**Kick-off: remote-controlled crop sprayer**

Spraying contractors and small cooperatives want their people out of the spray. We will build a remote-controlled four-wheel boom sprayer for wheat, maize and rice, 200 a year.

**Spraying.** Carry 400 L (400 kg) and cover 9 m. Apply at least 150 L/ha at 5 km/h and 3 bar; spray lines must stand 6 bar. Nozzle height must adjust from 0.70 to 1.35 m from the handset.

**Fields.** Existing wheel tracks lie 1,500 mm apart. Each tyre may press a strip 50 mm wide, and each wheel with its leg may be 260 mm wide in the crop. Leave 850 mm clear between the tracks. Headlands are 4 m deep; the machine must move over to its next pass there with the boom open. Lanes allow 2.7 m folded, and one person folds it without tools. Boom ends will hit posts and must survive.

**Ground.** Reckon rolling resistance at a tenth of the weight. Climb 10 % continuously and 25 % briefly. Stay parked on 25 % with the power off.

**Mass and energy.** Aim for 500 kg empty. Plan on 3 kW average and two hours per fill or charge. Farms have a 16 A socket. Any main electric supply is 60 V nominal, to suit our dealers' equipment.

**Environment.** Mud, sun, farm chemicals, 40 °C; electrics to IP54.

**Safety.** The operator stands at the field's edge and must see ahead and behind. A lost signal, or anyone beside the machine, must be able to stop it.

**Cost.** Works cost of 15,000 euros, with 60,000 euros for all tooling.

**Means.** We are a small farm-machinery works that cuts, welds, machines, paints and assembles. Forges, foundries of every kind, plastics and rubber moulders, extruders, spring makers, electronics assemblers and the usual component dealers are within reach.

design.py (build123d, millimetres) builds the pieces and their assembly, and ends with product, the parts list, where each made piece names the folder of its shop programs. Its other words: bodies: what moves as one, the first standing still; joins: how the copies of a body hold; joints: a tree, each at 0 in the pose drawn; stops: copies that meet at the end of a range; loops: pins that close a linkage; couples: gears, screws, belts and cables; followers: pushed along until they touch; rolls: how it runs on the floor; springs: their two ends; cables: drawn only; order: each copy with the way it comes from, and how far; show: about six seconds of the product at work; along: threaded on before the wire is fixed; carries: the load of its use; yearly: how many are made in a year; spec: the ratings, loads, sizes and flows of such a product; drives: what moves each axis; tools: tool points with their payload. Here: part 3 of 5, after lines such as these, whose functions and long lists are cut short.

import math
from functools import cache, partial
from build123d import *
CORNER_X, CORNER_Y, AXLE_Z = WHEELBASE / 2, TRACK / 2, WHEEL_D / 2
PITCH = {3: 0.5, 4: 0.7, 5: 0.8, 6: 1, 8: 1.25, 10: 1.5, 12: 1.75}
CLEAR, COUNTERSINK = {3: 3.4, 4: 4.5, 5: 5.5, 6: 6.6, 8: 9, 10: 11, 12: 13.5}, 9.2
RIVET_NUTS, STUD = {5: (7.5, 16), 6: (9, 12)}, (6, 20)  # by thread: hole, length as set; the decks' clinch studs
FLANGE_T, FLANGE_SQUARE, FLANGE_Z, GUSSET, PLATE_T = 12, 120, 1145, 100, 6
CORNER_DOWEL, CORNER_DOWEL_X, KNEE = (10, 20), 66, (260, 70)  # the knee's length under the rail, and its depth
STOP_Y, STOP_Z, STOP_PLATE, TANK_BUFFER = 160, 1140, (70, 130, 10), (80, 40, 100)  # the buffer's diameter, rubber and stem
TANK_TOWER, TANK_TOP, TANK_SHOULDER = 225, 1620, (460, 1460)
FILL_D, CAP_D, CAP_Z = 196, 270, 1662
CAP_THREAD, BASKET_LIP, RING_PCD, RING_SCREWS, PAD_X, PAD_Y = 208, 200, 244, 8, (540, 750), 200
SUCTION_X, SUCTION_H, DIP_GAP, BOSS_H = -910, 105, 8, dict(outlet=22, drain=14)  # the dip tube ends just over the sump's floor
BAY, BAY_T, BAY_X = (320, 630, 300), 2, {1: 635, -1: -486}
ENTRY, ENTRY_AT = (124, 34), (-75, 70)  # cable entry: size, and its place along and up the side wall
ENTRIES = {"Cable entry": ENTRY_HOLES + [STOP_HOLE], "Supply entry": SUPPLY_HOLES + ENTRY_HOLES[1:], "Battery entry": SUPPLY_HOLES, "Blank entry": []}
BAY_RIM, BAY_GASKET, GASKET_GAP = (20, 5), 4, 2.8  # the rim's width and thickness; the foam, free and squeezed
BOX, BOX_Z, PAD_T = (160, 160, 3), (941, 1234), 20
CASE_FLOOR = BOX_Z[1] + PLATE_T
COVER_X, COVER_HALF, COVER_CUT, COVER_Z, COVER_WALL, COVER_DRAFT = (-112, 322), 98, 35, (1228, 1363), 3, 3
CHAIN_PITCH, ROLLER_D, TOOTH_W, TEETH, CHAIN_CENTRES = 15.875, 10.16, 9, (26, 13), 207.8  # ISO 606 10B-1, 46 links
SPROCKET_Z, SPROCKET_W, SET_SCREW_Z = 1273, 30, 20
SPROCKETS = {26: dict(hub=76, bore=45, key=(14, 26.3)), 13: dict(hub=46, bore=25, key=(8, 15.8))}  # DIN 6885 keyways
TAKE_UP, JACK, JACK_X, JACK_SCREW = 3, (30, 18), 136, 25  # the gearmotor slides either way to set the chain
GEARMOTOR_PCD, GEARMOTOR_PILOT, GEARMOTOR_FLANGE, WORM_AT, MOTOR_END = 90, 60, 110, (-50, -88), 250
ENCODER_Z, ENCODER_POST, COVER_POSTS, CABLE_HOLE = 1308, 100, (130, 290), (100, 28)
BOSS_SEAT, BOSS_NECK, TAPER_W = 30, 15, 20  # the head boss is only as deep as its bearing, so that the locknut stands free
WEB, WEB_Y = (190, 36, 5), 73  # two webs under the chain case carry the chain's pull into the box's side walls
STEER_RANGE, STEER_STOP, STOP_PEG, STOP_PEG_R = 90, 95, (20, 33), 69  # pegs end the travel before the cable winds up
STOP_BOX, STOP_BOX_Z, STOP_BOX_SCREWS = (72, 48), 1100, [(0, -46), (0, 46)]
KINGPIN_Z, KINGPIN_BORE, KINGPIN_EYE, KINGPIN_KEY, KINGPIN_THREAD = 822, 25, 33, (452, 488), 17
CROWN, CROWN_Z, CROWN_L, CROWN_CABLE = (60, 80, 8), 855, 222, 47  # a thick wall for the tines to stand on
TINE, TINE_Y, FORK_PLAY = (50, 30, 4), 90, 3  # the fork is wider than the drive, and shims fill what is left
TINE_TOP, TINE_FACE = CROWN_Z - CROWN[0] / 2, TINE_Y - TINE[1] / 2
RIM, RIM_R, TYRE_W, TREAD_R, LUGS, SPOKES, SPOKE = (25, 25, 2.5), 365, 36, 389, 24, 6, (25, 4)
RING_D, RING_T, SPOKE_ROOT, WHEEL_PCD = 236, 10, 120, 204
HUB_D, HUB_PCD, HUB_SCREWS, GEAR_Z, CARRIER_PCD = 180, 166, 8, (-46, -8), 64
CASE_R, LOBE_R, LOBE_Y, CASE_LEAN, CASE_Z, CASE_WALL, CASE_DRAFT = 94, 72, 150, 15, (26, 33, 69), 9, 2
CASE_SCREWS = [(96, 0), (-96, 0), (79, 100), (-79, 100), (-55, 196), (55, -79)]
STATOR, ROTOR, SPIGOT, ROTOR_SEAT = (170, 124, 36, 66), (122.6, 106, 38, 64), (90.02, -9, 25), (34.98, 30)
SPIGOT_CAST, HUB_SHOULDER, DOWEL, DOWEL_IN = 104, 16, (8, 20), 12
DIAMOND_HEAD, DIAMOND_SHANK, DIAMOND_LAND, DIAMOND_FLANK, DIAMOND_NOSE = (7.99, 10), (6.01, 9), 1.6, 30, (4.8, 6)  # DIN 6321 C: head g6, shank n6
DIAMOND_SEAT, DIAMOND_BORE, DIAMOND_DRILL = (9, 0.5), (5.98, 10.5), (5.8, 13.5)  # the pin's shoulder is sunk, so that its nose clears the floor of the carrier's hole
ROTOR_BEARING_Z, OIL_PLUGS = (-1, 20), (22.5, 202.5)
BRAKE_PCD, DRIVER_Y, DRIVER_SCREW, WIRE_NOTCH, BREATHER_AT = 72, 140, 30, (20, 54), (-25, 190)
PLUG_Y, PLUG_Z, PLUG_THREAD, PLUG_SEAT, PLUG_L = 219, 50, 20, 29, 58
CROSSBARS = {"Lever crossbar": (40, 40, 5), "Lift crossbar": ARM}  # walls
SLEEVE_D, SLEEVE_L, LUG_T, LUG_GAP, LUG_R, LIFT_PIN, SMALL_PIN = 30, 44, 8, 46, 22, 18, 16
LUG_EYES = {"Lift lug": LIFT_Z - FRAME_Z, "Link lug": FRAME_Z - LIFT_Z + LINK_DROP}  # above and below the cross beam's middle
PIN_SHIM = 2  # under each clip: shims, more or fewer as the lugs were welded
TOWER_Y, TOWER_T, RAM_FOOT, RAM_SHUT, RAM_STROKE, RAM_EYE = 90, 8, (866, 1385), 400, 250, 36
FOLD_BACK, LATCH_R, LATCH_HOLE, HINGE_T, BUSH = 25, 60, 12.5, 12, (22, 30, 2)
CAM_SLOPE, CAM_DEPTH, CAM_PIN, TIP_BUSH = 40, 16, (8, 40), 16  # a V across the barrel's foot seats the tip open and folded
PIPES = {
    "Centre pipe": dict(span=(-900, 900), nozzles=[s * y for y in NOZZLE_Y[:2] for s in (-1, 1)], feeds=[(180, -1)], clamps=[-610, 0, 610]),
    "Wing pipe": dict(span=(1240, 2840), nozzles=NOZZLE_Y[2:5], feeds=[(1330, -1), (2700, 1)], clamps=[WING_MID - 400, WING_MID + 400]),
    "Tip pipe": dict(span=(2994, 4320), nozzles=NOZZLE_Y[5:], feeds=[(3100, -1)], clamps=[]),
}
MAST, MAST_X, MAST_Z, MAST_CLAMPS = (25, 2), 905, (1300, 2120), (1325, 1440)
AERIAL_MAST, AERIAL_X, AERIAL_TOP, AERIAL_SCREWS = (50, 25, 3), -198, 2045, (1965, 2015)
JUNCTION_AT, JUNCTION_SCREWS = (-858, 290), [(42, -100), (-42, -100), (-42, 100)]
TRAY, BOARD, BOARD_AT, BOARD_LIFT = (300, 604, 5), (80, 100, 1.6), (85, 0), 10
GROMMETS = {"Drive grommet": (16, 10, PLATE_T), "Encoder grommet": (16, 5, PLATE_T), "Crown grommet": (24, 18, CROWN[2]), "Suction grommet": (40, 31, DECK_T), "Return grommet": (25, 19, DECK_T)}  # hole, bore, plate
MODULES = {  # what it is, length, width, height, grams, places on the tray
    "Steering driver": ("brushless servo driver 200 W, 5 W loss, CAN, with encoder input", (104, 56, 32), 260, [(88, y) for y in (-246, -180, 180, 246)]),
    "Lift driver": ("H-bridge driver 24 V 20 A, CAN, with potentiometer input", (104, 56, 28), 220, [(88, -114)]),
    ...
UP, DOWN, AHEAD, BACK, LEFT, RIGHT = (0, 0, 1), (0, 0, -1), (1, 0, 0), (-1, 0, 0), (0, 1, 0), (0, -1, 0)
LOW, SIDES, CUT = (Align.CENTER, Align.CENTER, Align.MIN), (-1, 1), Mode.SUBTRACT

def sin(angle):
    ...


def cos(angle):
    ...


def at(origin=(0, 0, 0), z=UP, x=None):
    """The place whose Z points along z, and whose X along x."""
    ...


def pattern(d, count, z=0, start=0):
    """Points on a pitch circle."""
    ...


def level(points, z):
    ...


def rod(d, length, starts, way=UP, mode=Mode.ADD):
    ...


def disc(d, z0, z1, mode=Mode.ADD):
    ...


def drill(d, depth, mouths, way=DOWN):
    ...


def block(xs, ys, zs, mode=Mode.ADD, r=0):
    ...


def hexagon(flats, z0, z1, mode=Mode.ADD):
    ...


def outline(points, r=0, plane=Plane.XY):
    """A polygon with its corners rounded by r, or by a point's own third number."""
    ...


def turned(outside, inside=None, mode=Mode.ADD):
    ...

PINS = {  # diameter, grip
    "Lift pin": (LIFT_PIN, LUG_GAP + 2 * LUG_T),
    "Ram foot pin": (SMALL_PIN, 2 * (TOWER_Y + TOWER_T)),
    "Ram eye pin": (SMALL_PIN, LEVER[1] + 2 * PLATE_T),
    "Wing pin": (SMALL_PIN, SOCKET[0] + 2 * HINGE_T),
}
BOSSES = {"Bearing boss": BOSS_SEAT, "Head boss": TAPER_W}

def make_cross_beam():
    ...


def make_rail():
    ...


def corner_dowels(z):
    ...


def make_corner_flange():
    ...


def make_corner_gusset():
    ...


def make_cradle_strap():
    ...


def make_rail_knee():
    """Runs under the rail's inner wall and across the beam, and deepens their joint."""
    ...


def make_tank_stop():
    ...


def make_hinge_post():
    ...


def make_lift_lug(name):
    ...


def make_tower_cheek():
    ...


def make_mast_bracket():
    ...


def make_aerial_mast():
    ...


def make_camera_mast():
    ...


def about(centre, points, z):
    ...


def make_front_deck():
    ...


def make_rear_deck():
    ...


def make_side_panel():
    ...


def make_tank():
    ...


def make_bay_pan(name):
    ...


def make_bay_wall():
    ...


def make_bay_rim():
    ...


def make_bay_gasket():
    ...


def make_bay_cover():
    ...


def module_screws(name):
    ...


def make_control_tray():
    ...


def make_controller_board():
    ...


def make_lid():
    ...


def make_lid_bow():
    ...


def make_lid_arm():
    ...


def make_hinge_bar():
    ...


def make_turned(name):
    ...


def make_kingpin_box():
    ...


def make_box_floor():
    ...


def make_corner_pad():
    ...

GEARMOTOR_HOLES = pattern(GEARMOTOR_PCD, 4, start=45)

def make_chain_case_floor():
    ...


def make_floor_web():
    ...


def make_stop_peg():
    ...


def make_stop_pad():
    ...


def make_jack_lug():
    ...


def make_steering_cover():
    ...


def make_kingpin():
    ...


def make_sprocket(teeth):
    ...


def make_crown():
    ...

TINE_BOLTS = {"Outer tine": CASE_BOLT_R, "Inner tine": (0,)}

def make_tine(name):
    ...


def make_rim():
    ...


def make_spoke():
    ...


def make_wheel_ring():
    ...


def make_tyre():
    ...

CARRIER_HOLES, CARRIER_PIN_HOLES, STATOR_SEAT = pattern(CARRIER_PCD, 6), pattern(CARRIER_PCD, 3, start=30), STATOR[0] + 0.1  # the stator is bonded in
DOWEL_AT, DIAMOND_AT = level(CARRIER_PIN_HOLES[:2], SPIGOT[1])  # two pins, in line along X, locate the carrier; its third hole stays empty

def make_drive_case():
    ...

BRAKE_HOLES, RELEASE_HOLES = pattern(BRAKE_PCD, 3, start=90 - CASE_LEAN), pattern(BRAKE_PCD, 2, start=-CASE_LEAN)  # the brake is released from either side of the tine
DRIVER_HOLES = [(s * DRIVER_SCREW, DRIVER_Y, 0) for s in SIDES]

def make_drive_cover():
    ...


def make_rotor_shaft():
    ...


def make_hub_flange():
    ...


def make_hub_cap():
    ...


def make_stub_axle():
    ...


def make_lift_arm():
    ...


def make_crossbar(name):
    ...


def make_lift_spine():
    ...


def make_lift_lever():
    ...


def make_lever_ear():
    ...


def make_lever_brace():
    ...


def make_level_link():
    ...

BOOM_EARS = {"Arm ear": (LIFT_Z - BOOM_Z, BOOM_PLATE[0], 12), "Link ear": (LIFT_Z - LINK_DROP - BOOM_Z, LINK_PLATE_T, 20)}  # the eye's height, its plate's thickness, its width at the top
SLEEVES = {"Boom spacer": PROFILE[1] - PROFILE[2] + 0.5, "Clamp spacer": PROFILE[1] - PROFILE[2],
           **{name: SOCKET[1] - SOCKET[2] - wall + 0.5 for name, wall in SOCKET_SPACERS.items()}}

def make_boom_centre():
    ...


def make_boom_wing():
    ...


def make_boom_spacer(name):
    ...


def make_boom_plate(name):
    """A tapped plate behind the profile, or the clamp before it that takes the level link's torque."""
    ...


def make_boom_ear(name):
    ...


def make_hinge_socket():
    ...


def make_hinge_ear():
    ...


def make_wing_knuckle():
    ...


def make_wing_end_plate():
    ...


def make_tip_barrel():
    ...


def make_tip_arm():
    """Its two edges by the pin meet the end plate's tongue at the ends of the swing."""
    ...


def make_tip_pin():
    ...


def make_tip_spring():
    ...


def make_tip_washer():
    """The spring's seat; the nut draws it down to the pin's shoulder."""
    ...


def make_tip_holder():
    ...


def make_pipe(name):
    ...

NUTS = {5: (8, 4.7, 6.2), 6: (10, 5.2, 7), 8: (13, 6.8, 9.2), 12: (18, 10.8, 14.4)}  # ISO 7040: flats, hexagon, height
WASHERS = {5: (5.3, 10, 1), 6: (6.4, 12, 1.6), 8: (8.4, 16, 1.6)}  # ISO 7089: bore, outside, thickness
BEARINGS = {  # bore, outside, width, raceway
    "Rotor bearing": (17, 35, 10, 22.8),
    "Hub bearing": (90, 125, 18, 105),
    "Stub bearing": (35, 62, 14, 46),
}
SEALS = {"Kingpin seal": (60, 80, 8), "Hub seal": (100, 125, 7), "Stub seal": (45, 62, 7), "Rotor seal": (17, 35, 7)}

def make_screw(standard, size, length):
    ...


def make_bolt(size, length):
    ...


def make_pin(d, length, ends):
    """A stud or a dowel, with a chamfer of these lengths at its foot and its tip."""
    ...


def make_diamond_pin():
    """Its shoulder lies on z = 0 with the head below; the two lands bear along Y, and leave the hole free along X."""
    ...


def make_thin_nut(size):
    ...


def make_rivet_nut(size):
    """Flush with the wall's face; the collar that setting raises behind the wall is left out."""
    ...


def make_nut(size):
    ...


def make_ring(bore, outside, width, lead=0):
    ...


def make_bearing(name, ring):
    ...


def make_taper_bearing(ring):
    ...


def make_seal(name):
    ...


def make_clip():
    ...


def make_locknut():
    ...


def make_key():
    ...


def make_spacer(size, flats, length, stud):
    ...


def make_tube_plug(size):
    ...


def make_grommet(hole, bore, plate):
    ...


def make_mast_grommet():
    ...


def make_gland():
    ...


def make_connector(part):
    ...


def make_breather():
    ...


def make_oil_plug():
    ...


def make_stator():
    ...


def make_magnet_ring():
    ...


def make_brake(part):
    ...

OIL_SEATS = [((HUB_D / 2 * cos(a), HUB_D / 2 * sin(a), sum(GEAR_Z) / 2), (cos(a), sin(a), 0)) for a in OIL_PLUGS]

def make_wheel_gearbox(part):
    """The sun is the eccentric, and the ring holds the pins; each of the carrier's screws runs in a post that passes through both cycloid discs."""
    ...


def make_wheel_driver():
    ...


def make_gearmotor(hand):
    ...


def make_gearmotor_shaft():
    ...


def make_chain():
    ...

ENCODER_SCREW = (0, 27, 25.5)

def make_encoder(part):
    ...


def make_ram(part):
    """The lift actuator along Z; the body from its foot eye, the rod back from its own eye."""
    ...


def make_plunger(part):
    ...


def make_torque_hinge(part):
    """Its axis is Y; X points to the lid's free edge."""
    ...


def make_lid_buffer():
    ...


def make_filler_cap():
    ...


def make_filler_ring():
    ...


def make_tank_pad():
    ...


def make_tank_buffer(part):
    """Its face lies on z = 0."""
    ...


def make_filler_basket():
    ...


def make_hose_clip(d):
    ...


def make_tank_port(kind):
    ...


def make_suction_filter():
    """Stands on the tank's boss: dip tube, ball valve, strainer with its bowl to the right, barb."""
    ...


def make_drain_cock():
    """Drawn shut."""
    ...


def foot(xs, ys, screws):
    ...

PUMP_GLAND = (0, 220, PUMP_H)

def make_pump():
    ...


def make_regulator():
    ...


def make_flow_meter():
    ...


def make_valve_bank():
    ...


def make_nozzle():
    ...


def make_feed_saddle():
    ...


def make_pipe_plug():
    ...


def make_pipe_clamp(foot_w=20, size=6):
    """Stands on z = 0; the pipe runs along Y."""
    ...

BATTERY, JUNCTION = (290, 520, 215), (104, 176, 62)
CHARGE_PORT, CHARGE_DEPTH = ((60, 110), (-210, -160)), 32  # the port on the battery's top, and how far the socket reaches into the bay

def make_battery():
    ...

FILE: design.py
@cache
def make_module(name):
    x, y, high = MODULES[name][1]
    body, strip = ((x / 2 - 12, y / 2), (x / 2 - 16, 8)) if x > y else ((x / 2, y / 2 - 12), (14, y / 2 - 16))
    with BuildPart() as p:
        block((-x / 2, x / 2), (-y / 2, y / 2), (0, 4), r=3)
        block(*((-half, half) for half in body), (4, high - 8), r=3)
        block(*((-half, half) for half in strip), (high - 8, high))  # keyed sockets
        drill(CLEAR[4], 4, level(module_screws(name), 4))
    return p.part


@cache
def make_junction_box():
    x, y, z = JUNCTION
    with BuildPart() as p:
        foot((-x / 2, x / 2), (-110, 110), JUNCTION_SCREWS)
        block((-x / 2, x / 2), (-y / 2, y / 2), (7, z - 12), r=8)
        block((-x / 2 - 2, x / 2 + 2), (-y / 2 - 2, y / 2 + 2), (z - 12, z), r=10)
    return p.part


@cache
def make_cable_entry(name):
    """Sits in the bay's wall, which lies from z = 0 down."""
    w, h = ENTRY[0] / 2, ENTRY[1] / 2
    with BuildPart() as p:
        block((-w - 5, w + 5), (-h - 5, h + 5), (0, 6), r=12)
        block((-w, w), (-h, h), (-BAY_T, 0), r=8)
        block((-w - 1, w + 1), (-h - 1, h + 1), (-BAY_T - 3, -BAY_T), r=9)
        for d, x in ENTRIES[name]:
            drill(d, 12, [(x, 0, 6)])
    return p.part


@cache
def make_reset_button():
    """For a 22.5 hole (IEC 60947-5-1); the panel's face is z = 0."""
    with BuildPart() as p:
        turned([(20, -38), (20, -16), (22, -16), (22, 0), (30, 0), (30, 10), (22, 10), (22, 14)])
    return p.part


@cache
def make_stop_button(part):
    """Its X points up; the cable leaves below."""
    (side, deep), reach = STOP_BOX, STOP_BOX_SCREWS[1][1] + 9
    with BuildPart() as p:
        if part == "box":
            block((-15, 15), (-reach, reach), (0, 5), r=4)
            block((-side / 2, side / 2), (-side / 2, side / 2), (0, deep), r=8)
            rod(16, 12, [(-side / 2, 0, deep / 2)], BACK)
            drill(CLEAR[5], 5, level(STOP_BOX_SCREWS, 5))
        else:
            turned([(d, deep + z) for d, z in ((30, 0), (30, 10), (20, 10), (20, 16), (40, 18), (40, 26), (28, 32))])
    return p.part


@cache
def make_isolator(part):
    """Its neck comes through the panel from behind."""
    with BuildPart() as p:
        if part == "handle":
            disc(24, 14, 26)
            block((-26, 26), (-6, 6), (18, 36), r=4)
            block((-5.05, 5.05), (-5.05, 5.05), (14, 24), CUT)
            disc(CLEAR[4], 24, 36, CUT)
        else:
            turned([(50, -38), (50, -BAY_T), (22, -BAY_T), (22, 12)])
            block((-5, 5), (-5, 5), (12, 24))
            disc(4, 14, 24, CUT)
    return p.part


@cache
def make_charging_socket():
    """With its cap on; the panel's face is z = 0."""
    with BuildPart() as p:
        turned([(20, -CHARGE_DEPTH), (20, -16), (22, -16), (22, 0), (32, 0), (32, 3), (28, 3), (28, 18), (26, 19)])
    return p.part


@cache
def make_switch_nut():
    with BuildPart() as p:
        hexagon(27, 0, 6)
        disc(22, 0, 6, CUT)
    return p.part


@cache
def make_camera():
    with BuildPart() as p:
        disc(34, -35, 8)
        block((-24, 85), (-28, 28), (4, 52), r=12)
        rod(44, 30, [(80, 0, 28)], AHEAD)
        drill(32, 5, [(110, 0, 28)], BACK)
        disc(MAST[0], -35, 0, CUT)
    return p.part


AERIAL_PLAN, AERIAL_Z, AERIAL_HUB = [(-275, 8), (-205, 8), (-150, 70), (-168, 86), (-216, 32), (-275, 32)], (-235, 115), -150  # two wings in a V


@cache
def make_aerial():
    """Its bracket lies on y = 0, between its two screws."""
    half = (AERIAL_SCREWS[1] - AERIAL_SCREWS[0]) / 2
    with BuildPart() as p:
        block((AERIAL_HUB, 25), (0, 8), (-half - 14, half + 14))
        for d, y0, y1 in ((24, -10, 0), (84, 0, 8), (36, 8, 72)):  # the tilt knob, its disc and the stem
            rod(d, y1 - y0, [(AERIAL_HUB, y0, 0)], LEFT)
        extrude(outline(AERIAL_PLAN, 5, Plane.XY.offset(AERIAL_Z[0])), AERIAL_Z[1] - AERIAL_Z[0])
        drill(CLEAR[6], 8, [(0, 0, s * half) for s in SIDES], LEFT)
    return p.part


# ---------------------------------------------------------------- what each piece is
BLACK, GREY, STEEL, PLASTIC = "#1c1c1e paint", "#77787c paint", "zinc steel", "black plastic"
TEAL, S235, S355 = "#1f6f66 plastic", "mild steel S235", "structural steel S355"
pieces, shapes = {}, {}


def made(material, finish, makers, folder=None):
    for name, maker in makers.items():
        pieces[name] = {"folder": folder or name.lower().replace(" ", "_"), "material": material, "finish": finish}
        shapes[name] = maker


def bought(name, what, maker, finish=None, material=None, grams=None, threads=(), **words):
    given = {"bought": what, "finish": finish, "material": material, "grams": grams, "threads": list(threads), **words}
    pieces[name], shapes[name] = {key: value for key, value in given.items() if value}, maker


def thread(d, start, way, length, male=False, pitch=None):
    return {"male": male, "d": d, "pitch": pitch or PITCH[d], "from": list(start), "to": list(Vector(start) + Vector(way) * length)}


def each(maker, *names):
    return {name: partial(maker, name) for name in names}


def screw(standard, size, length):
    """Enters a standard screw, and gives its name. Every screw that has no lock nut goes in with medium threadlocker, which also seals it."""
    kind = {"ISO4762": "Cap screw", "ISO7380": "Button screw", "ISO10642": "Countersunk screw", "ISO4026": "Set screw", "ISO4017": "Bolt"}[standard]
    bought(name := f"{kind} M{size}x{length}", f"{standard} M{size}x{length}", partial(make_bolt, size, length) if kind == "Bolt" else partial(make_screw, standard, size, length))
    return name


made(S355, BLACK, {"Cross beam": make_cross_beam, "Rail": make_rail, "Corner flange": make_corner_flange, "Corner gusset": make_corner_gusset, "Cradle strap": make_cradle_strap, "Tank stop": make_tank_stop,
                   "Rail knee": make_rail_knee, "Floor web": make_floor_web, "Stop peg": make_stop_peg, "Stop pad": make_stop_pad,
                   **each(make_lift_lug, *LUG_EYES), "Tower cheek": make_tower_cheek, "Kingpin box": make_kingpin_box, "Box floor": make_box_floor, "Corner pad": make_corner_pad,
                   "Chain case floor": make_chain_case_floor, "Jack lug": make_jack_lug, "Mast bracket": make_mast_bracket, "Camera mast": make_camera_mast,
                   "Kingpin": make_kingpin, "Crown": make_crown, **each(make_tine, *TINE_BOLTS),
                   "Rim": make_rim, "Spoke": make_spoke, "Wheel ring": make_wheel_ring, "Lift arm": make_lift_arm, **each(make_crossbar, *CROSSBARS), "Lift spine": make_lift_spine,
                   "Lift lever": make_lift_lever, "Lever ear": make_lever_ear, "Lever brace": make_lever_brace, "Level link": make_level_link, **each(make_boom_plate, "Boom plate", "Link plate"),
                   **each(make_boom_ear, *BOOM_EARS), "Hinge socket": make_hinge_socket, "Hinge ear": make_hinge_ear, "Wing knuckle": make_wing_knuckle,
                   "Wing end plate": make_wing_end_plate, "Tip barrel": make_tip_barrel, "Tip arm": make_tip_arm, "Tip holder": make_tip_holder,
                   "Tip pin": make_tip_pin, **each(make_turned, *BOSSES, "Pivot sleeve", "Ram boss")})
made(S355, STEEL, {"Tip washer": make_tip_washer})
made(S235, BLACK, {"Hinge post": make_hinge_post, "Aerial mast": make_aerial_mast, "Hinge bar": make_hinge_bar})
made("spring steel", BLACK, {"Tip spring": make_tip_spring})
made("aluminium 5052-H32", BLACK, {"Front deck": make_front_deck, "Rear deck": make_rear_deck})
made("aluminium 5052-H32", "#62a832 paint", {"Side panel": make_side_panel})
made("HDPE", "#2458c8 plastic", {"Tank": make_tank})
made("ASA", TEAL, {"Lid": make_lid, "Steering cover": make_steering_cover})
made("aluminium 5052-H32", "#98999b paint", {**each(make_bay_pan, "Control bay pan"), "Control bay wall": make_bay_wall, "Control bay rim": make_bay_rim, "Bay cover": make_bay_cover})
made("aluminium 5052-H32", BLACK, each(make_bay_pan, "Battery bay pan"))
made("aluminium 5052-H32", BLACK, {"Battery bay wall": make_bay_wall}, "control_bay_wall")
made("aluminium 5052-H32", BLACK, {"Battery bay rim": make_bay_rim}, "control_bay_rim")
made("aluminium 5052-H32", "aluminium", {"Control tray": make_control_tray, "Lid arm": make_lid_arm, "Lid bow": make_lid_bow})
made("aluminium 5052-H32", GREY, {"Drive cover": make_drive_cover})
made("aluminium A356", GREY, {"Drive case": make_drive_case})
made("aluminium 6061-T6", GREY, {"Hub flange": make_hub_flange, "Hub cap": make_hub_cap})
made("aluminium 6061-T6", "aluminium", {**each(make_turned, "Rotor cup", "Bearing spacer", "Rotor spacer"), **each(make_boom_spacer, *SLEEVES), **each(make_boom_plate, "Boom clamp")})
made("aluminium 6061-T6", "aluminium", {"Boom centre": make_boom_centre})
made("aluminium 6063-T6", "aluminium", {"Boom wing": make_boom_wing})
made("steel C45", "blackened steel", {"Kingpin sprocket": partial(make_sprocket, TEETH[0]), "Motor sprocket": partial(make_sprocket, TEETH[1])})
made("alloy steel 42CrMo4", "steel", {"Rotor shaft": make_rotor_shaft})
made("steel C45", STEEL, {"Stub axle": make_stub_axle, **each(make_turned, *PINS)})
made("stainless steel 304", "stainless steel", {**each(make_pipe, *PIPES), **each(make_turned, "Seal ring")})
made("acetal (POM)", PLASTIC, each(make_turned, "Hinge bush"))
made("rubber NR", "black rubber", {"Tyre": make_tyre})
made("FR4", "green", {"Controller board": make_controller_board})
pieces["Kingpin"]["threads"] = [thread(50, (0, 0, SPROCKET_Z - KINGPIN_Z), DOWN, KINGPIN_THREAD, True, 1.5)]

for size in NUTS:
    bought(f"Lock nut M{size}", f"ISO7040 M{size}", partial(make_nut, size))
for size, ring in WASHERS.items():
    bought(f"Washer M{size}", f"ISO7089 M{size}", partial(make_ring, *ring))
for size, (hole, length) in RIVET_NUTS.items():
    what = {5: "slotted blind rivet nut M5 for plastics and thin walls", 6: "knurled blind rivet nut M6, flush head"}[size]
    bought(f"Rivet nut M{size}", f"{what}, for a {hole} hole", partial(make_rivet_nut, size), "stainless steel", "stainless steel", None, [thread(size, (0, 0, 9 - length), DOWN, 9)])
bought("Deck stud", f"STUD M{STUD[0]}x{STUD[1]}", partial(make_pin, *STUD, (0, 0.6)))
bought("Dowel", f"ISO2338 {DOWEL[0]}x{DOWEL[1]}", partial(make_pin, *DOWEL, (0.8, 0.8)))
bought("Diamond pin", f"diamond locating pin DIN 6321 C {DOWEL[0]} x {DIAMOND_HEAD[1]}, hardened and ground", make_diamond_pin, "steel", "hardened steel", 4)
bought("Corner dowel", f"ISO2338 {CORNER_DOWEL[0]}x{CORNER_DOWEL[1]}", partial(make_pin, *CORNER_DOWEL, (1, 1)))

bought("Cam pin", f"hardened dowel pin ISO 8734 {CAM_PIN[0]} x {CAM_PIN[1]}", partial(make_pin, *CAM_PIN, (0.5, 0.5)), "steel", "hardened steel", 16)
bought("Thin nut", "ISO4035 M6", partial(make_thin_nut, 6))
bought("Thin nut M12", "ISO4035 M12", partial(make_thin_nut, 12))
for name, bore, outside, t in ((f"Shims {SMALL_PIN}", SMALL_PIN, 22, PIN_SHIM), (f"Shims {LIFT_PIN}", LIFT_PIN, 25, PIN_SHIM), ("Fork shims", 13, 37, FORK_PLAY)):
    bought(name, f"stainless shim washers {bore} x {outside}, as many as fill the gap, about {t} in all", partial(make_ring, bore + 0.1, outside, t), "stainless steel", "stainless steel")
bought("Tip bush", f"plain acetal bush {SMALL_PIN} x {BUSH[0]} x {TIP_BUSH}", partial(make_ring, SMALL_PIN + 0.1, BUSH[0] + 0.08, TIP_BUSH, 0.5), PLASTIC, "acetal (POM)")
for d in (14, 18, 30):
    bought(f"Hose clip {d}", f"worm-drive hose clip DIN 3017, 9 wide, for a hose of {d}", partial(make_hose_clip, d), "stainless steel", "stainless steel", 15)
bought("Clip", "DIN6799 12", make_clip)
for ring in ("inner", "outer"):
    bought(f"Rotor bearing {ring}", "ball bearing 6003-2RS, 17 x 35 x 10", partial(make_bearing, "Rotor bearing", ring), "steel", "steel", 20)
    bought(f"Hub bearing {ring}", "ball bearing 61918-2RS C4, 90 x 125 x 18", partial(make_bearing, "Hub bearing", ring), "steel", "steel", 280)
    bought(f"Stub bearing {ring}", "ball bearing 6007-2RS C4, 35 x 62 x 14", partial(make_bearing, "Stub bearing", ring), "steel", "steel", 78)
    bought(f"Kingpin bearing {ring}", "taper roller bearing 32010, 50 x 80 x 20", partial(make_taper_bearing, ring), "steel", "steel", 185)
for name, (bore, outside, width) in SEALS.items():
    bought(name, f"double-lip shaft seal NBR {bore} x {outside} x {width}", partial(make_seal, name), "black rubber", "rubber NBR", bore * 0.7)
bought("Kingpin locknut", "self-locking bearing nut KMK 10, M50 x 1.5", make_locknut, "steel", "steel", 140, [thread(50, (0, 0, 0), UP, 11, pitch=1.5)])
bought("Kingpin key", "parallel key DIN 6885 B 14 x 9 x 22", make_key, "steel", "steel", 21)
bought("Pivot bush", "sintered bronze bush ISO 2795 18 x 24 x 22", partial(make_ring, LIFT_PIN + 0.02, 24.04, SLEEVE_L / 2, 0.4), "bronze", "bronze", 29)
SPACERS = {"Encoder spacer": (6, 10, ENCODER_Z + 2 - CASE_FLOOR, PLATE_T), "Cover spacer": (6, 10, COVER_Z[1] - COVER_WALL - CASE_FLOOR, PLATE_T), "Board spacer": (3, 5.5, BOARD_LIFT, 4)}
for name, (size, flats, length, stud) in SPACERS.items():
    bought(name, f"hexagon spacer M{size} x {length}, male and female", partial(make_spacer, size, flats, length, stud), STEEL, "steel", None,
           [thread(size, (0, 0, 0), DOWN, stud, True), thread(size, (0, 0, length), DOWN, 2.5 * size)])
for name, size in (("Crown plug", CROWN), ("Mast plug", AERIAL_MAST)):
    bought(name, f"ribbed tube plug {size[0]} x {size[1]}", partial(make_tube_plug, size), PLASTIC, "LDPE")
for name, size in GROMMETS.items():
    bought(name, f"grommet {size[1]} for a {size[0]} hole", partial(make_grommet, *size), "black rubber", "rubber EPDM")
bought("Mast grommet", "tube end grommet 25, for 5 cable", make_mast_grommet, "black rubber", "rubber EPDM")
bought("Cable gland", "GLAND M16", make_gland)
CONNECTOR = "keyed IP68 socket M20 x 1.5 with screw-locked plug, two 40 A and five signal contacts"
bought("Drive socket", CONNECTOR, partial(make_connector, "socket"), "nickel", "brass", 45, [thread(PLUG_THREAD, (0, 0, 0), DOWN, 8, True, 1.5)])
bought("Drive plug", CONNECTOR, partial(make_connector, "plug"), PLASTIC, "PA6", 50)
bought("Breather", "membrane breather M12 x 1.5, IP68", make_breather, PLASTIC, "PA6", None, [thread(12, (0, 0, 0), DOWN, PLATE_T, True, 1.5)])
bought("Oil plug", "screw plug DIN 906 M10 x 1", make_oil_plug, STEEL, "steel", None, [thread(10, (0, 0, 0), DOWN, 8, True, 1)])

# The brake gives 320 to 380 N m at the wheel: within the gearbox's rating, and enough to park the full machine on 25 % with all four wheels loaded (232 N m each), but not on two diagonal ones (464 N m each)
MOTOR, BRAKE = "frameless brushless motor 60 V 1 kW 3000 rpm, with Hall sensors", "spring-applied brake 4 N m, 24 V 12 W, with holes for release screws"
GEARBOX = "cycloidal gearbox 80:1, 400 N m, fixed six-post carrier, pin ring as output"
GEARMOTOR, ENCODER = "brushless servo motor 60 V 200 W with self-locking worm gear 300:1", "hollow-shaft absolute encoder, 40 bore, 12 V"
RAM, PLUNGER, TORQUE_HINGE = "linear actuator 24 V 15 A, 5 kN, 250 stroke, self-locking, with end switches and potentiometer", "spring index plunger M20 x 1.5 with lock nut, hardened pin 12, stroke 15", "torque hinge 10 N m with stop"
bought("Wheel stator", MOTOR, make_stator, "copper", "steel", 1700)
bought("Wheel magnet ring", MOTOR, make_magnet_ring, "steel", "steel", 560)
bought("Brake body", BRAKE, partial(make_brake, "body"), "blackened steel", "steel", 620, [thread(4, p, DOWN, 9) for p in level(BRAKE_HOLES, CASE_Z[2])])
bought("Brake disc", BRAKE, partial(make_brake, "disc"), "steel", "steel", 90)
for part, grams in (("ring", 2500), ("carrier", 2700), ("sun", 90)):
    bought(f"Gearbox {part}", GEARBOX, partial(make_wheel_gearbox, part), GREY if part == "ring" else "steel", "steel", grams,
           [thread(10, seat, tuple(-v for v in way), 12, pitch=1) for seat, way in OIL_SEATS if part == "ring"])
bought("Wheel driver", "potted brushless driver 60 V 40 A, CAN, with safe torque off input", make_wheel_driver, PLASTIC, "aluminium", 200, [thread(4, p, UP, 12) for p in level(DRIVER_HOLES, CASE_Z[1])])
for name, hand in (("Gearmotor left", 1), ("Gearmotor right", -1)):
    what = f"{GEARMOTOR}, {name.split()[1]} hand"
    bought(name, what, partial(make_gearmotor, hand), BLACK, "aluminium", 5000, [thread(8, p, DOWN, 14) for p in GEARMOTOR_HOLES])
    bought(f"{name} shaft", what, make_gearmotor_shaft, "steel", "steel", 1100)
bought("Steering chain", "roller chain ISO 606 10B-1, 46 links", make_chain, "blackened steel", "steel", 690)
bought("Encoder body", ENCODER, partial(make_encoder, "body"), PLASTIC, "aluminium", 160)
bought("Encoder hub", ENCODER, partial(make_encoder, "hub"), "aluminium", "aluminium", 60, [thread(4, ENCODER_SCREW, RIGHT, 7)])
bought("Lift actuator", RAM, partial(make_ram, "body"), BLACK, "aluminium", 3600)
bought("Lift actuator rod", RAM, partial(make_ram, "rod"), BLACK, "steel", 1000)
bought("Plunger body", PLUNGER, partial(make_plunger, "body"), "blackened steel", "steel", 100, [thread(20, (0, 0, 0), DOWN, HINGE_T, True, 1.5)])
bought("Plunger pin", PLUNGER, partial(make_plunger, "pin"), PLASTIC, "steel", 85)
bought("Hinge base", TORQUE_HINGE, partial(make_torque_hinge, "base"), "stainless steel", "stainless steel", 70)
bought("Hinge leaf", TORQUE_HINGE, partial(make_torque_hinge, "leaf"), "stainless steel", "stainless steel", 50)
bought("Lid buffer", "rubber buffer 20 with M5 stud", make_lid_buffer, "black rubber", "rubber EPDM", None, [thread(5, (0, 0, 0), DOWN, 10, True)])
bought("Bay gasket", f"self-adhesive closed-cell EPDM foam strip {BAY_RIM[0]} x {BAY_GASKET}", make_bay_gasket, "black rubber", "foam")

bought("Filler ring", "screw ring for tank cap 270, with EPDM gasket", make_filler_ring, PLASTIC, "PP", 380, [thread(CAP_THREAD, (0, 0, CAP_Z - TANK_TOP), DOWN, 18, pitch=4)])
bought("Filler cap", "tank cap 270 with breather and EPDM gasket", make_filler_cap, "#b8202a plastic", "PP", 620, [thread(CAP_THREAD, (0, 0, 0), DOWN, 16, True, 4)])
bought("Tank pad", "FOOT 40x6", make_tank_pad)
BUFFER = f"rubber buffer {TANK_BUFFER[0]} x {TANK_BUFFER[1]} on a stem M12 x {TANK_BUFFER[2]}"
bought("Tank buffer", BUFFER, partial(make_tank_buffer, "rubber"), "black rubber", "rubber NR")
bought("Buffer stem", BUFFER, partial(make_tank_buffer, "stem"), STEEL, "steel", None, [thread(12, (0, 0, TANK_BUFFER[1]), UP, TANK_BUFFER[2], True)])
bought("Filler basket", "filler basket 180, 18 mesh", make_filler_basket, PLASTIC, "PP", 220)
bought("Tank outlet", "spin-weld tank boss G1", partial(make_tank_port, "outlet"), PLASTIC, "HDPE", None, [thread(33.25, (0, 0, BOSS_H["outlet"]), DOWN, 18, pitch=2.309)])
bought("Tank drain", "spin-weld tank boss G1/2", partial(make_tank_port, "drain"), PLASTIC, "HDPE", None, [thread(20.96, (0, 0, BOSS_H["drain"]), DOWN, 12, pitch=1.814)])
bought("Drain cock", "quarter-turn drain cock G1/2", make_drain_cock, PLASTIC, "PP", 40, [thread(20.96, (0, 0, 0), DOWN, 10, True, 1.814)])
bought("Tank return", "spin-weld tank barb for 13 hose", partial(make_tank_port, "return"), PLASTIC, "HDPE")
bought("Suction filter", "G1 ball valve with dip tube and 40 mesh suction strainer", make_suction_filter, PLASTIC, "PP", 520, [thread(33.25, (0, 0, 0), DOWN, 16, True, 2.309)])
bought("Pump", "diaphragm pump 30 L/min 6 bar with brushless motor 60 V 450 W", make_pump, BLACK, "aluminium", 7500, [thread(16, PUMP_GLAND, RIGHT, 10, pitch=1.5)])
bought("Regulator", "pressure regulator 0 to 6 bar with gauge and 50 mesh strainer", make_regulator, PLASTIC, "PP", 1400)
bought("Flow meter", "turbine flow meter 2 to 40 L/min with pressure sensor, 12 V", make_flow_meter, "stainless steel", "stainless steel", 550)
bought("Valve bank", "three section valves 12 V 0.5 A each, spring shut", make_valve_bank, PLASTIC, "PP", 2100)
bought("Nozzle", "clamp-on swivel nozzle for 25 pipe, with check valve and 110-02 tip", make_nozzle, PLASTIC, "PP", 60)
bought("Feed saddle", "clamp-on feed saddle for 25 pipe, barb for 10 hose", make_feed_saddle, PLASTIC, "PP", 30)
bought("Pipe plug", "expanding pipe plug 22, 10 bar", make_pipe_plug, "black rubber", "rubber EPDM", 14)
bought("Pipe clamp", "pipe clamp 25 with M6 boss", make_pipe_clamp, PLASTIC, "PA6-GF30", 28, [thread(6, (0, 0, 0), UP, 14)])
bought("Mast clamp", "aluminium tube clamp 25 with M8 boss", partial(make_pipe_clamp, 40, 8), "aluminium", "aluminium", 90, [thread(8, (0, 0, 0), UP, 14)])

bought("Battery", "LiFePO4 battery 60 V 100 Ah with protection board, thermistor, 175 A fuse, covered terminals and a charging port fused at 30 A", make_battery, "#30343a paint", "steel", 50000)
for name, (what, _, grams, _) in MODULES.items():
    bought(name, what, partial(make_module, name), PLASTIC, "aluminium", grams)
bought("Junction box", "junction box IP67 with terminal board and keyed sockets", make_junction_box, "grey plastic", "PC", 700)
for name, ways in ENTRIES.items():
    bought(name, f"snap-in split cable entry IP65, {len(ways)} ways pierced", partial(make_cable_entry, name), "black rubber", "rubber EPDM")
STOP_BUTTON = "mushroom stop button 6 A, twist to release, in an IP66 box"
bought("Stop box", STOP_BUTTON, partial(make_stop_button, "box"), "yellow plastic", "PC", 130)
bought("Stop button", STOP_BUTTON, partial(make_stop_button, "head"), "red plastic", "PA6", 80)
bought("Reset button", "push button 22 mm, 6 A, IP66", make_reset_button, "green plastic", "PA6", 80, [thread(22, (0, 0, 0), DOWN, 16, True, 1.5)])
bought("Isolator", "battery isolator 80 V 150 A, for a 22 hole", partial(make_isolator, "body"), PLASTIC, "PA6", 190, [thread(22, (0, 0, 12), DOWN, 12 + BAY_T, True, 1.5), thread(4, (0, 0, 24), DOWN, 10)])
bought("Isolator handle", "handle for the isolator's 10 square", partial(make_isolator, "handle"), "red plastic", "PA6", 15)
bought("Charging socket", "keyed touch-proof charging socket M22 x 1.5, 80 V 30 A, IP67, with screw cap", make_charging_socket, PLASTIC, "PA6", 40, [thread(22, (0, 0, 0), DOWN, 16, True, 1.5)])
bought("Switch nut", "panel nut M22 x 1.5", make_switch_nut, PLASTIC, "PA6", None, [thread(22, (0, 0, 0), UP, 6, pitch=1.5)])
bought("Camera", "video camera 12 V 2 W IP69K with 25 mast clamp", make_camera, "#2c2c30 paint", "aluminium", 380)
bought("Aerial", "dual-band panel antenna with bracket", make_aerial, "#a4a4ac plastic", "ASA", 900)

# ---------------------------------------------------------------- where each copy goes, and in what order
places, bodies, joins, joints, stops, couples, drives, followers, springs = {}, {"frame": []}, [], [], [], [], [], [], []


class Group:
    """Copies that are put together aside, placed in the group's own frame."""

    def __init__(self, name, body="frame", base=Location()):
        self.name, self.body, self.base, self.steps = name, body, base, []

    def point(self, *p):
        return [round(v, 3) for v in (self.base * Pos(*p)).position]

    def way(self, way):
        return [round(v, 5) for v in (self.base * Pos(way)).position - self.base.position]

    def copy(self, piece, place=Location(), body=None):
        places.setdefault(piece, []).append(self.base * place)
        name = f"{piece}-{len(places[piece])}"
        bodies.setdefault(body or self.body, []).append(name)
        return name

    def step(self, names, way=UP, travel=150):
        self.steps.append({"put": names, "from": self.way(way), "travel": travel} if self.steps else {"put": names})
        return names

    def put(self, piece, place=Location(), way=UP, travel=150, body=None):
        """One copy, or one at each of several places; gives the name or the names."""
        many = isinstance(place, list)
        names = self.step([self.copy(piece, p, body) for p in (place if many else [place])], way, travel)
        return names if many else names[0]

    def fasten(self, piece, seats, way=UP, travel=70, body=None):
        return self.put(piece, [at(seat, way) for seat in seats], way, travel, body)

    def unit(self, parts, place=Location(), way=UP, travel=150):
        """The parts of one bought unit, each (piece, body), in one step."""
        return self.step([self.copy(piece, place, body) for piece, body in parts], way, travel)

    def take(self, group, way=UP, travel=300):
        self.steps.append({"group": group.name, "steps": group.steps})
        self.steps.append({"put": ["@" + group.name], "from": self.way(way), "travel": travel} if len(self.steps) > 1 else {"put": ["@" + group.name]})


def join(kind, first, *others):
    joins.extend([first, other, kind] for other in others)


def hinge(name, on, moves, point, axis, span=None, **words):
    joints.append({"name": name, "type": "hinge", "on": on, "moves": moves, "at": list(point), "axis": list(axis), **({"range": span} if span else {}), **words})


def upright(x, y0, y1, z, flip=1, end=1):
    """A plate between y0 and y1, with its X along the machine's (end = -1: against it) and its Y up (flip = -1: down)."""
    way = -flip * end
    return at((x, min(y0, y1) if way > 0 else max(y0, y1), z), (0, way, 0), (end, 0, 0))


def bearing(group, name, place, inner, outer, way, travel=120):
    return group.unit([(f"{name} inner", inner), (f"{name} outer", outer)], place, way, travel)


def secure(group, pin, head, way, body):
    """The shims and the clip on a pin whose head lies at head; the clip comes from way."""
    d, grip = PINS[pin]
    group.put(f"Shims {d}", head * Pos(0, 0, grip), tuple((head * Pos(UP)).position - head.position), 15, body)
    group.put("Clip", head * Pos(0, 0, grip + PIN_SHIM + 0.425) * Rot(0, 0, 180 * (way == UP)), way, 30, body)


def pivot(group, pin, centre, side, body):
    """A pin along Y about a centre, put in from one side."""
    grip = PINS[pin][1]
    head = at(Vector(centre) + Vector(0, side * grip / 2, 0), (0, -side, 0), UP)
    group.put(pin, head, (0, side, 0), grip + (12 if Vector(centre).Y else TOWER_Y), body)
    secure(group, pin, head, UP, body)


def rivet_nuts(group, holder, seats, way, size=6):
    join("crimp", holder, *group.fasten(f"Rivet nut M{size}", seats, way, 25))


def hose_clip(group, holder, d, tip, way, screw_side=UP):
    """A clip on the barb that ends at tip."""
    join("clamp", group.put(f"Hose clip {d}", at(Vector(tip) - Vector(way) * 16, way, screw_side), way, 25), holder)


def turn(side):
    return Rot(0, 0, 90 - 90 * side)


def build_wheel(name, base):
    wheel = Group(f"{name} wheel", f"{name} wheel", base)
    ring = wheel.put("Wheel ring", Pos(0, 0, -RING_T / 2))
    spokes = wheel.put("Spoke", [Rot(0, 0, 360 * k / SPOKES) * at((SPOKE_ROOT, 0, 0), AHEAD) for k in range(SPOKES)], DOWN, 40)
    rim = wheel.put("Rim", way=DOWN, travel=60)
    tyre = wheel.copy("Tyre")
    wheel.steps.append({"put": [tyre], "in_place": "poured"})  # pressed and vulcanised onto the welded wheel, whose rim is left bare and primed
    join("weld", ring, *spokes)  # all welds are MIG, but TIG on the bays
    join("weld", rim, *spokes)
    join("overmould", tyre, rim)
    return wheel, tyre


def build_drive(name, base):
    leg, hub, rotor, (end, rim) = f"{name} leg", f"{name} wheel", f"{name} rotor", (SPIGOT[1], CASE_Z[2])
    drive = Group(f"{name} drive", leg, base)
    case = drive.put("Drive case")
    spindle = Group(f"{name} spindle", rotor, base)  # its bearings are pressed on by their inner rings, and into the case by their outer ones
    shaft = spindle.put("Rotor shaft")
    deep = bearing(spindle, "Rotor bearing", Pos(0, 0, ROTOR_BEARING_Z[1]), rotor, leg, DOWN)
    spindle.put("Rotor spacer", way=DOWN)
    spindle.put("Bearing spacer", way=DOWN, body=leg)
    near = bearing(spindle, "Rotor bearing", Pos(0, 0, ROTOR_BEARING_Z[0]), rotor, leg, DOWN)
    drive.take(spindle, DOWN, 150)
    join("press", case, deep[1], near[1], drive.put("Rotor seal", Pos(0, 0, end + 0.5), DOWN))
    stator = drive.put("Wheel stator")
    bell = Group(f"{name} rotor cup", rotor, base)  # the shaft guides it into the stator, and stands on an anvil while it is pressed on
    cup, magnets = bell.put("Rotor cup"), bell.put("Wheel magnet ring")
    drive.take(bell, UP, 150)
    drive.put("Wheel driver")  # on a heat-conducting pad; it is wired while the cover is off
    drive.fasten(screw("ISO4762", 4, 16), level(DRIVER_HOLES, CASE_Z[0]), DOWN)
    drive.unit([("Drive socket", leg), ("Drive plug", leg)], at((0, PLUG_Y, PLUG_Z), LEFT), LEFT, 30)
    join("glue", case, stator, drive.put("Seal ring", way=DOWN))
    join("press", case, drive.put("Dowel", Pos(DOWEL_AT) * Pos(0, 0, DOWEL_IN - DOWEL[1]), DOWN, 30))
    # The punch holds the diamond pin by its flanks, with the lands square to the line between the two pins
    join("press", case, drive.put("Diamond pin", Pos(DIAMOND_AT) * Pos(0, 0, DIAMOND_SEAT[1]), DOWN, 30))
    join("press", shaft, deep[0], near[0], cup)
    join("glue", cup, magnets)

    outer = Group(f"{name} hub flange", hub, base)
    flange = outer.put("Hub flange")
    main = bearing(outer, "Hub bearing", Pos(0, 0, HUB_SHOULDER - BEARINGS["Hub bearing"][2]), leg, hub, UP)
    join("press", flange, main[1], outer.put("Hub seal", Pos(0, 0, HUB_SHOULDER + 1)))
    drive.take(outer, DOWN, 100)
    ring, _, sun = drive.unit([("Gearbox ring", hub), ("Gearbox carrier", leg), ("Gearbox sun", rotor)], way=DOWN)
    drive.fasten(screw("ISO4762", 10, 40), level(CARRIER_HOLES, GEAR_Z[0] + 12), DOWN)  # tightened to 45 N m: the bare, degreased faces carry the torque
    inner = Group(f"{name} hub cap", hub, base)
    cap = inner.put("Hub cap")
    small = bearing(inner, "Stub bearing", Pos(0, 0, -66), leg, hub, DOWN)
    join("press", inner.put("Stub axle", way=DOWN, body=leg), small[0])  # while the inner ring can be backed up from behind
    join("press", cap, small[1], inner.put("Stub seal", at((0, 0, -67), DOWN), DOWN))
    drive.take(inner, DOWN, 100)
    drive.fasten(screw("ISO4762", 6, 65), pattern(HUB_PCD, HUB_SCREWS, GEAR_Z[0] - 12), DOWN, 90, hub)
    for seat, way in OIL_SEATS:  # to fill, level and drain the gearbox, as the wheel is turned
        drive.put("Oil plug", at(seat, way, UP), way, 20, hub)
    join("press", case, main[0])

    # The cover and both faces of the gearbox ring are closed with liquid flange sealant
    lid = Group(f"{name} drive cover", leg, base)
    lid.put("Drive cover", Pos(0, 0, rim))
    _, brake_disc = lid.unit([("Brake body", leg), ("Brake disc", rotor)], way=DOWN)
    lid.fasten(screw("ISO10642", 4, 12), level(BRAKE_HOLES, rim + PLATE_T))
    lid.fasten(screw("ISO7380", 6, 6), level(RELEASE_HOLES, rim + PLATE_T))  # they close the brake's release holes
    lid.fasten("Breather", level([BREATHER_AT], rim + PLATE_T))
    drive.take(lid, UP, 100)
    drive.fasten(screw("ISO4762", 6, 20), level(CASE_SCREWS, rim + PLATE_T))
    wheel, tyre = build_wheel(name, base)
    drive.take(wheel, DOWN, 150)
    drive.fasten(screw("ISO4762", 10, 25), pattern(WHEEL_PCD, SPOKES, -RING_T / 2, 180 / SPOKES), DOWN, 100, hub)

    hinge(f"{name} wheel", leg, hub, drive.point(0, 0, 0), LEFT)
    hinge(f"{name} rotor", leg, rotor, drive.point(0, 0, 0), LEFT)
    couples.append({"follows": f"{name} rotor", "drive": f"{name} wheel", "ratio": 80, "between": [sun, ring], "unit": True})
    drives.append({"joint": f"{name} wheel", "by": [stator, magnets], "rated": 215, "peak": 400, "speed": 225, "brake": True})  # 3.18 N m x 80 x 0.85
    wheels.append([f"{name} wheel", tyre])
    return drive


def build_fork(name, base):
    fork = Group(f"{name} fork", f"{name} leg", base)
    crown = fork.put("Crown", Pos(0, 0, CROWN_Z))
    kingpin = fork.put("Kingpin", Pos(0, 0, KINGPIN_Z))
    tines = [fork.put(tine, turn(side) * Pos(0, TINE_Y + FORK_PLAY * (side < 0), AXLE_Z), DOWN) for tine, side in zip(TINE_BOLTS, (1, -1))]
    join("weld", crown, kingpin, *tines, fork.put("Stop peg", Pos(0, STOP_PEG_R, CROWN_Z + CROWN[0] / 2)))
    join("snap", crown, fork.put("Crown grommet", at((0, CROWN_CABLE, TINE_TOP + CROWN[2]), DOWN), DOWN, 15))
    join("press", crown, *[fork.put("Crown plug", at((0, s * CROWN_L / 2, CROWN_Z), (0, s, 0), UP), (0, s, 0), 30) for s in SIDES])
    return fork, kingpin


def corner_frames(end, side):
    """The frames of a corner's housing, of its leg (Y outward) and of its drive."""
    spot = Pos(end * CORNER_X, side * CORNER_Y)
    leg = spot * turn(side)
    return spot * turn(-end), leg, leg * at((0, 0, AXLE_Z), LEFT, (-cos(CASE_LEAN), 0, sin(CASE_LEAN)))


def build_corner(name, end, side):
    (base, leg_base, drive_base), inboard, leg, pinion = corner_frames(end, side), end * side, f"{name} leg", f"{name} pinion"
    corner, foot_z, head_z = Group(f"{name} corner", "frame", base), BOX_Z[0] - PLATE_T - BOSS_SEAT, CASE_FLOOR + TAPER_W
    box = corner.put("Kingpin box", Pos(0, 0, BOX_Z[0]))
    floor, top = corner.put("Box floor", Pos(0, 0, BOX_Z[0] - PLATE_T), DOWN), corner.put("Chain case floor", Pos(0, 0, BOX_Z[1]))
    pad = corner.put("Corner pad", at((0, inboard * BOX[1] / 2, FLANGE_Z), (0, inboard, 0)), (0, inboard, 0))
    low, high = corner.put("Bearing boss", Pos(0, 0, foot_z), DOWN), corner.put("Head boss", at((0, 0, head_z), DOWN))
    join("weld", box, floor, top, pad)
    keyed = turn(-end * side)  # the leg's axes; the kingpin's key lies along its X
    swing = STEER_STOP + 2 * math.degrees(math.asin(STOP_PEG[0] / 2 / STOP_PEG_R))
    join("weld", floor, low, *corner.put("Stop peg", [keyed * Rot(0, 0, s * swing) * Pos(0, STOP_PEG_R, BOX_Z[0] - PLATE_T - STOP_PEG[1]) for s in SIDES], DOWN))
    webs = corner.put("Floor web", [upright(BOX[0] / 2, s * WEB_Y - WEB[2] / 2, s * WEB_Y + WEB[2] / 2, BOX_Z[1], -1) for s in SIDES], DOWN)
    join("weld", top, *webs)
    join("weld", box, *webs)
    stop_seat = at((-BOX[0] / 2, 0, STOP_BOX_Z), BACK, UP)
    if end < 0:
        join("weld", box, corner.put("Stop pad", stop_seat, BACK))
    jack_z = BOX_Z[1] - JACK[1] / 2
    join("weld", top, high, corner.put("Jack lug", at((JACK_X, 0, jack_z), AHEAD), DOWN))

    dowel_y = BOX[1] / 2 + PAD_T - CORNER_DOWEL[1] / 2  # the dowels locate the corner and take its torque; pad and flange meet bare
    join("press", pad, *corner.fasten("Corner dowel", [(x, inboard * dowel_y, FLANGE_Z) for x, _, _ in corner_dowels(0)], (0, inboard, 0), 30))
    if end < 0:  # a stop button on each rear corner, reached from beside the wheel's track and clear of the boom
        corner.unit([("Stop box", "frame"), ("Stop button", "frame")], stop_seat * Pos(0, 0, PLATE_T), BACK)
        corner.fasten(screw("ISO7380", 5, 10), [(stop_seat * Pos(p)).position for p in level(STOP_BOX_SCREWS, PLATE_T + 5)], BACK)
    for piece, y in (("Drive grommet", inboard), ("Encoder grommet", -inboard)):
        join("snap", top, corner.put(piece, Pos(CABLE_HOLE[0], y * CABLE_HOLE[1], BOX_Z[1]), UP, 20))
    lower = bearing(corner, "Kingpin bearing", Pos(0, 0, foot_z + BOSS_SEAT - TAPER_W), leg, "frame", DOWN)
    join("press", low, lower[1], corner.put("Kingpin seal", Pos(0, 0, foot_z + 1), DOWN))
    fork, kingpin = build_fork(name, leg_base)
    corner.take(fork, DOWN, 480)
    upper = bearing(corner, "Kingpin bearing", at((0, 0, CASE_FLOOR + TAPER_W), DOWN), leg, "frame", UP)
    join("press", high, upper[1])
    join("press", kingpin, lower[0])  # the upper cone slides, so that the locknut sets the preload
    corner.put("Kingpin locknut", Pos(0, 0, CASE_FLOOR + TAPER_W), body=leg)

    gearmotor = "Gearmotor left" if inboard > 0 else "Gearmotor right"
    motor, output = corner.unit([(gearmotor, "frame"), (f"{gearmotor} shaft", pinion)], Pos(CHAIN_CENTRES, 0, BOX_Z[1]), DOWN)
    for piece, z in (("Washer M8", 0), (screw("ISO4017", 8, 20), WASHERS[8][2])):
        corner.fasten(piece, about((CHAIN_CENTRES, 0), [p[:2] for p in GEARMOTOR_HOLES], CASE_FLOOR + z))
    corner.fasten("Thin nut", [(JACK_X, 0, jack_z)], BACK, 15)
    corner.fasten(screw("ISO4017", 6, JACK_SCREW), [(CHAIN_CENTRES - GEARMOTOR_FLANGE / 2 - JACK_SCREW, 0, jack_z)], BACK, 30)  # pushes the gearmotor until the chain is taut
    seat = SPROCKETS[TEETH[0]]["bore"] / 2 - 5.5
    corner.put("Kingpin key", keyed * at((seat, 0, KINGPIN_Z + sum(KINGPIN_KEY) / 2), AHEAD, UP), (-end * side, 0, 0), 30, leg)
    sprockets = []
    for piece, teeth, place, body in (("Kingpin sprocket", TEETH[0], keyed, leg), ("Motor sprocket", TEETH[1], Pos(CHAIN_CENTRES, 0), pinion)):
        sprockets.append(corner.put(piece, place * Pos(0, 0, SPROCKET_Z), body=body))
        way = (0, -end * side if body == leg else 1, 0)
        corner.put(screw("ISO4026", 8, 10), place * at((0, SPROCKETS[teeth]["bore"] / 2 + 10, SPROCKET_Z + SET_SCREW_Z), LEFT), way, 30, body)
    chain = corner.copy("Steering chain", Pos(0, 0, SPROCKET_Z))
    corner.steps.append({"put": [chain], "in_place": "opened"})
    corner.fasten("Encoder spacer", [(ENCODER_POST, 0, CASE_FLOOR)])
    corner.unit([("Encoder body", "frame"), ("Encoder hub", leg)], Pos(0, 0, ENCODER_Z))
    corner.fasten(screw("ISO4026", 4, 8), [(0, ENCODER_SCREW[1] + 1, ENCODER_Z + ENCODER_SCREW[2])], LEFT, 30, leg)
    corner.fasten(screw("ISO4762", 6, 12), [(ENCODER_POST, 0, ENCODER_Z + 4)])
    corner.fasten("Cover spacer", [(x, 0, CASE_FLOOR) for x in COVER_POSTS])
    corner.put("Steering cover", Pos(0, 0, COVER_Z[0]))
    corner.fasten("Washer M6", [(x, 0, COVER_Z[1]) for x in COVER_POSTS])
    corner.fasten(screw("ISO7380", 6, 12), [(x, 0, COVER_Z[1] + WASHERS[6][2]) for x in COVER_POSTS])

    corner.take(build_drive(name, drive_base), DOWN, 600)
    corner.put("Fork shims", at((0, inboard * TINE_FACE, AXLE_Z), (0, inboard, 0)), DOWN, 60, leg)
    for tine, outward, play, length in zip(TINE_BOLTS, (-inboard, inboard), (0, FORK_PLAY), (30, 20)):
        corner.fasten(screw("ISO4762", 12, length), [(0, outward * (TINE_FACE + play + TINE[2]), AXLE_Z + z) for z in TINE_BOLTS[tine]], (0, outward, 0), 70, leg)

    hinge(f"{name} steer", "frame", leg, corner.point(0, 0, SPROCKET_Z), UP, [-STEER_RANGE, STEER_RANGE])
    hinge(f"{name} pinion", "frame", pinion, corner.point(CHAIN_CENTRES, 0, SPROCKET_Z), UP)
    couples.append({"follows": f"{name} pinion", "drive": f"{name} steer", "between": sprockets[::-1], "belt": chain})
    # 0.64 N m x 600 x 0.45; it has no brake, but its worm locks itself
    drives.append({"joint": f"{name} steer", "by": [motor, output], "rated": 170, "peak": 340, "speed": 30, "brake": True})
    return corner
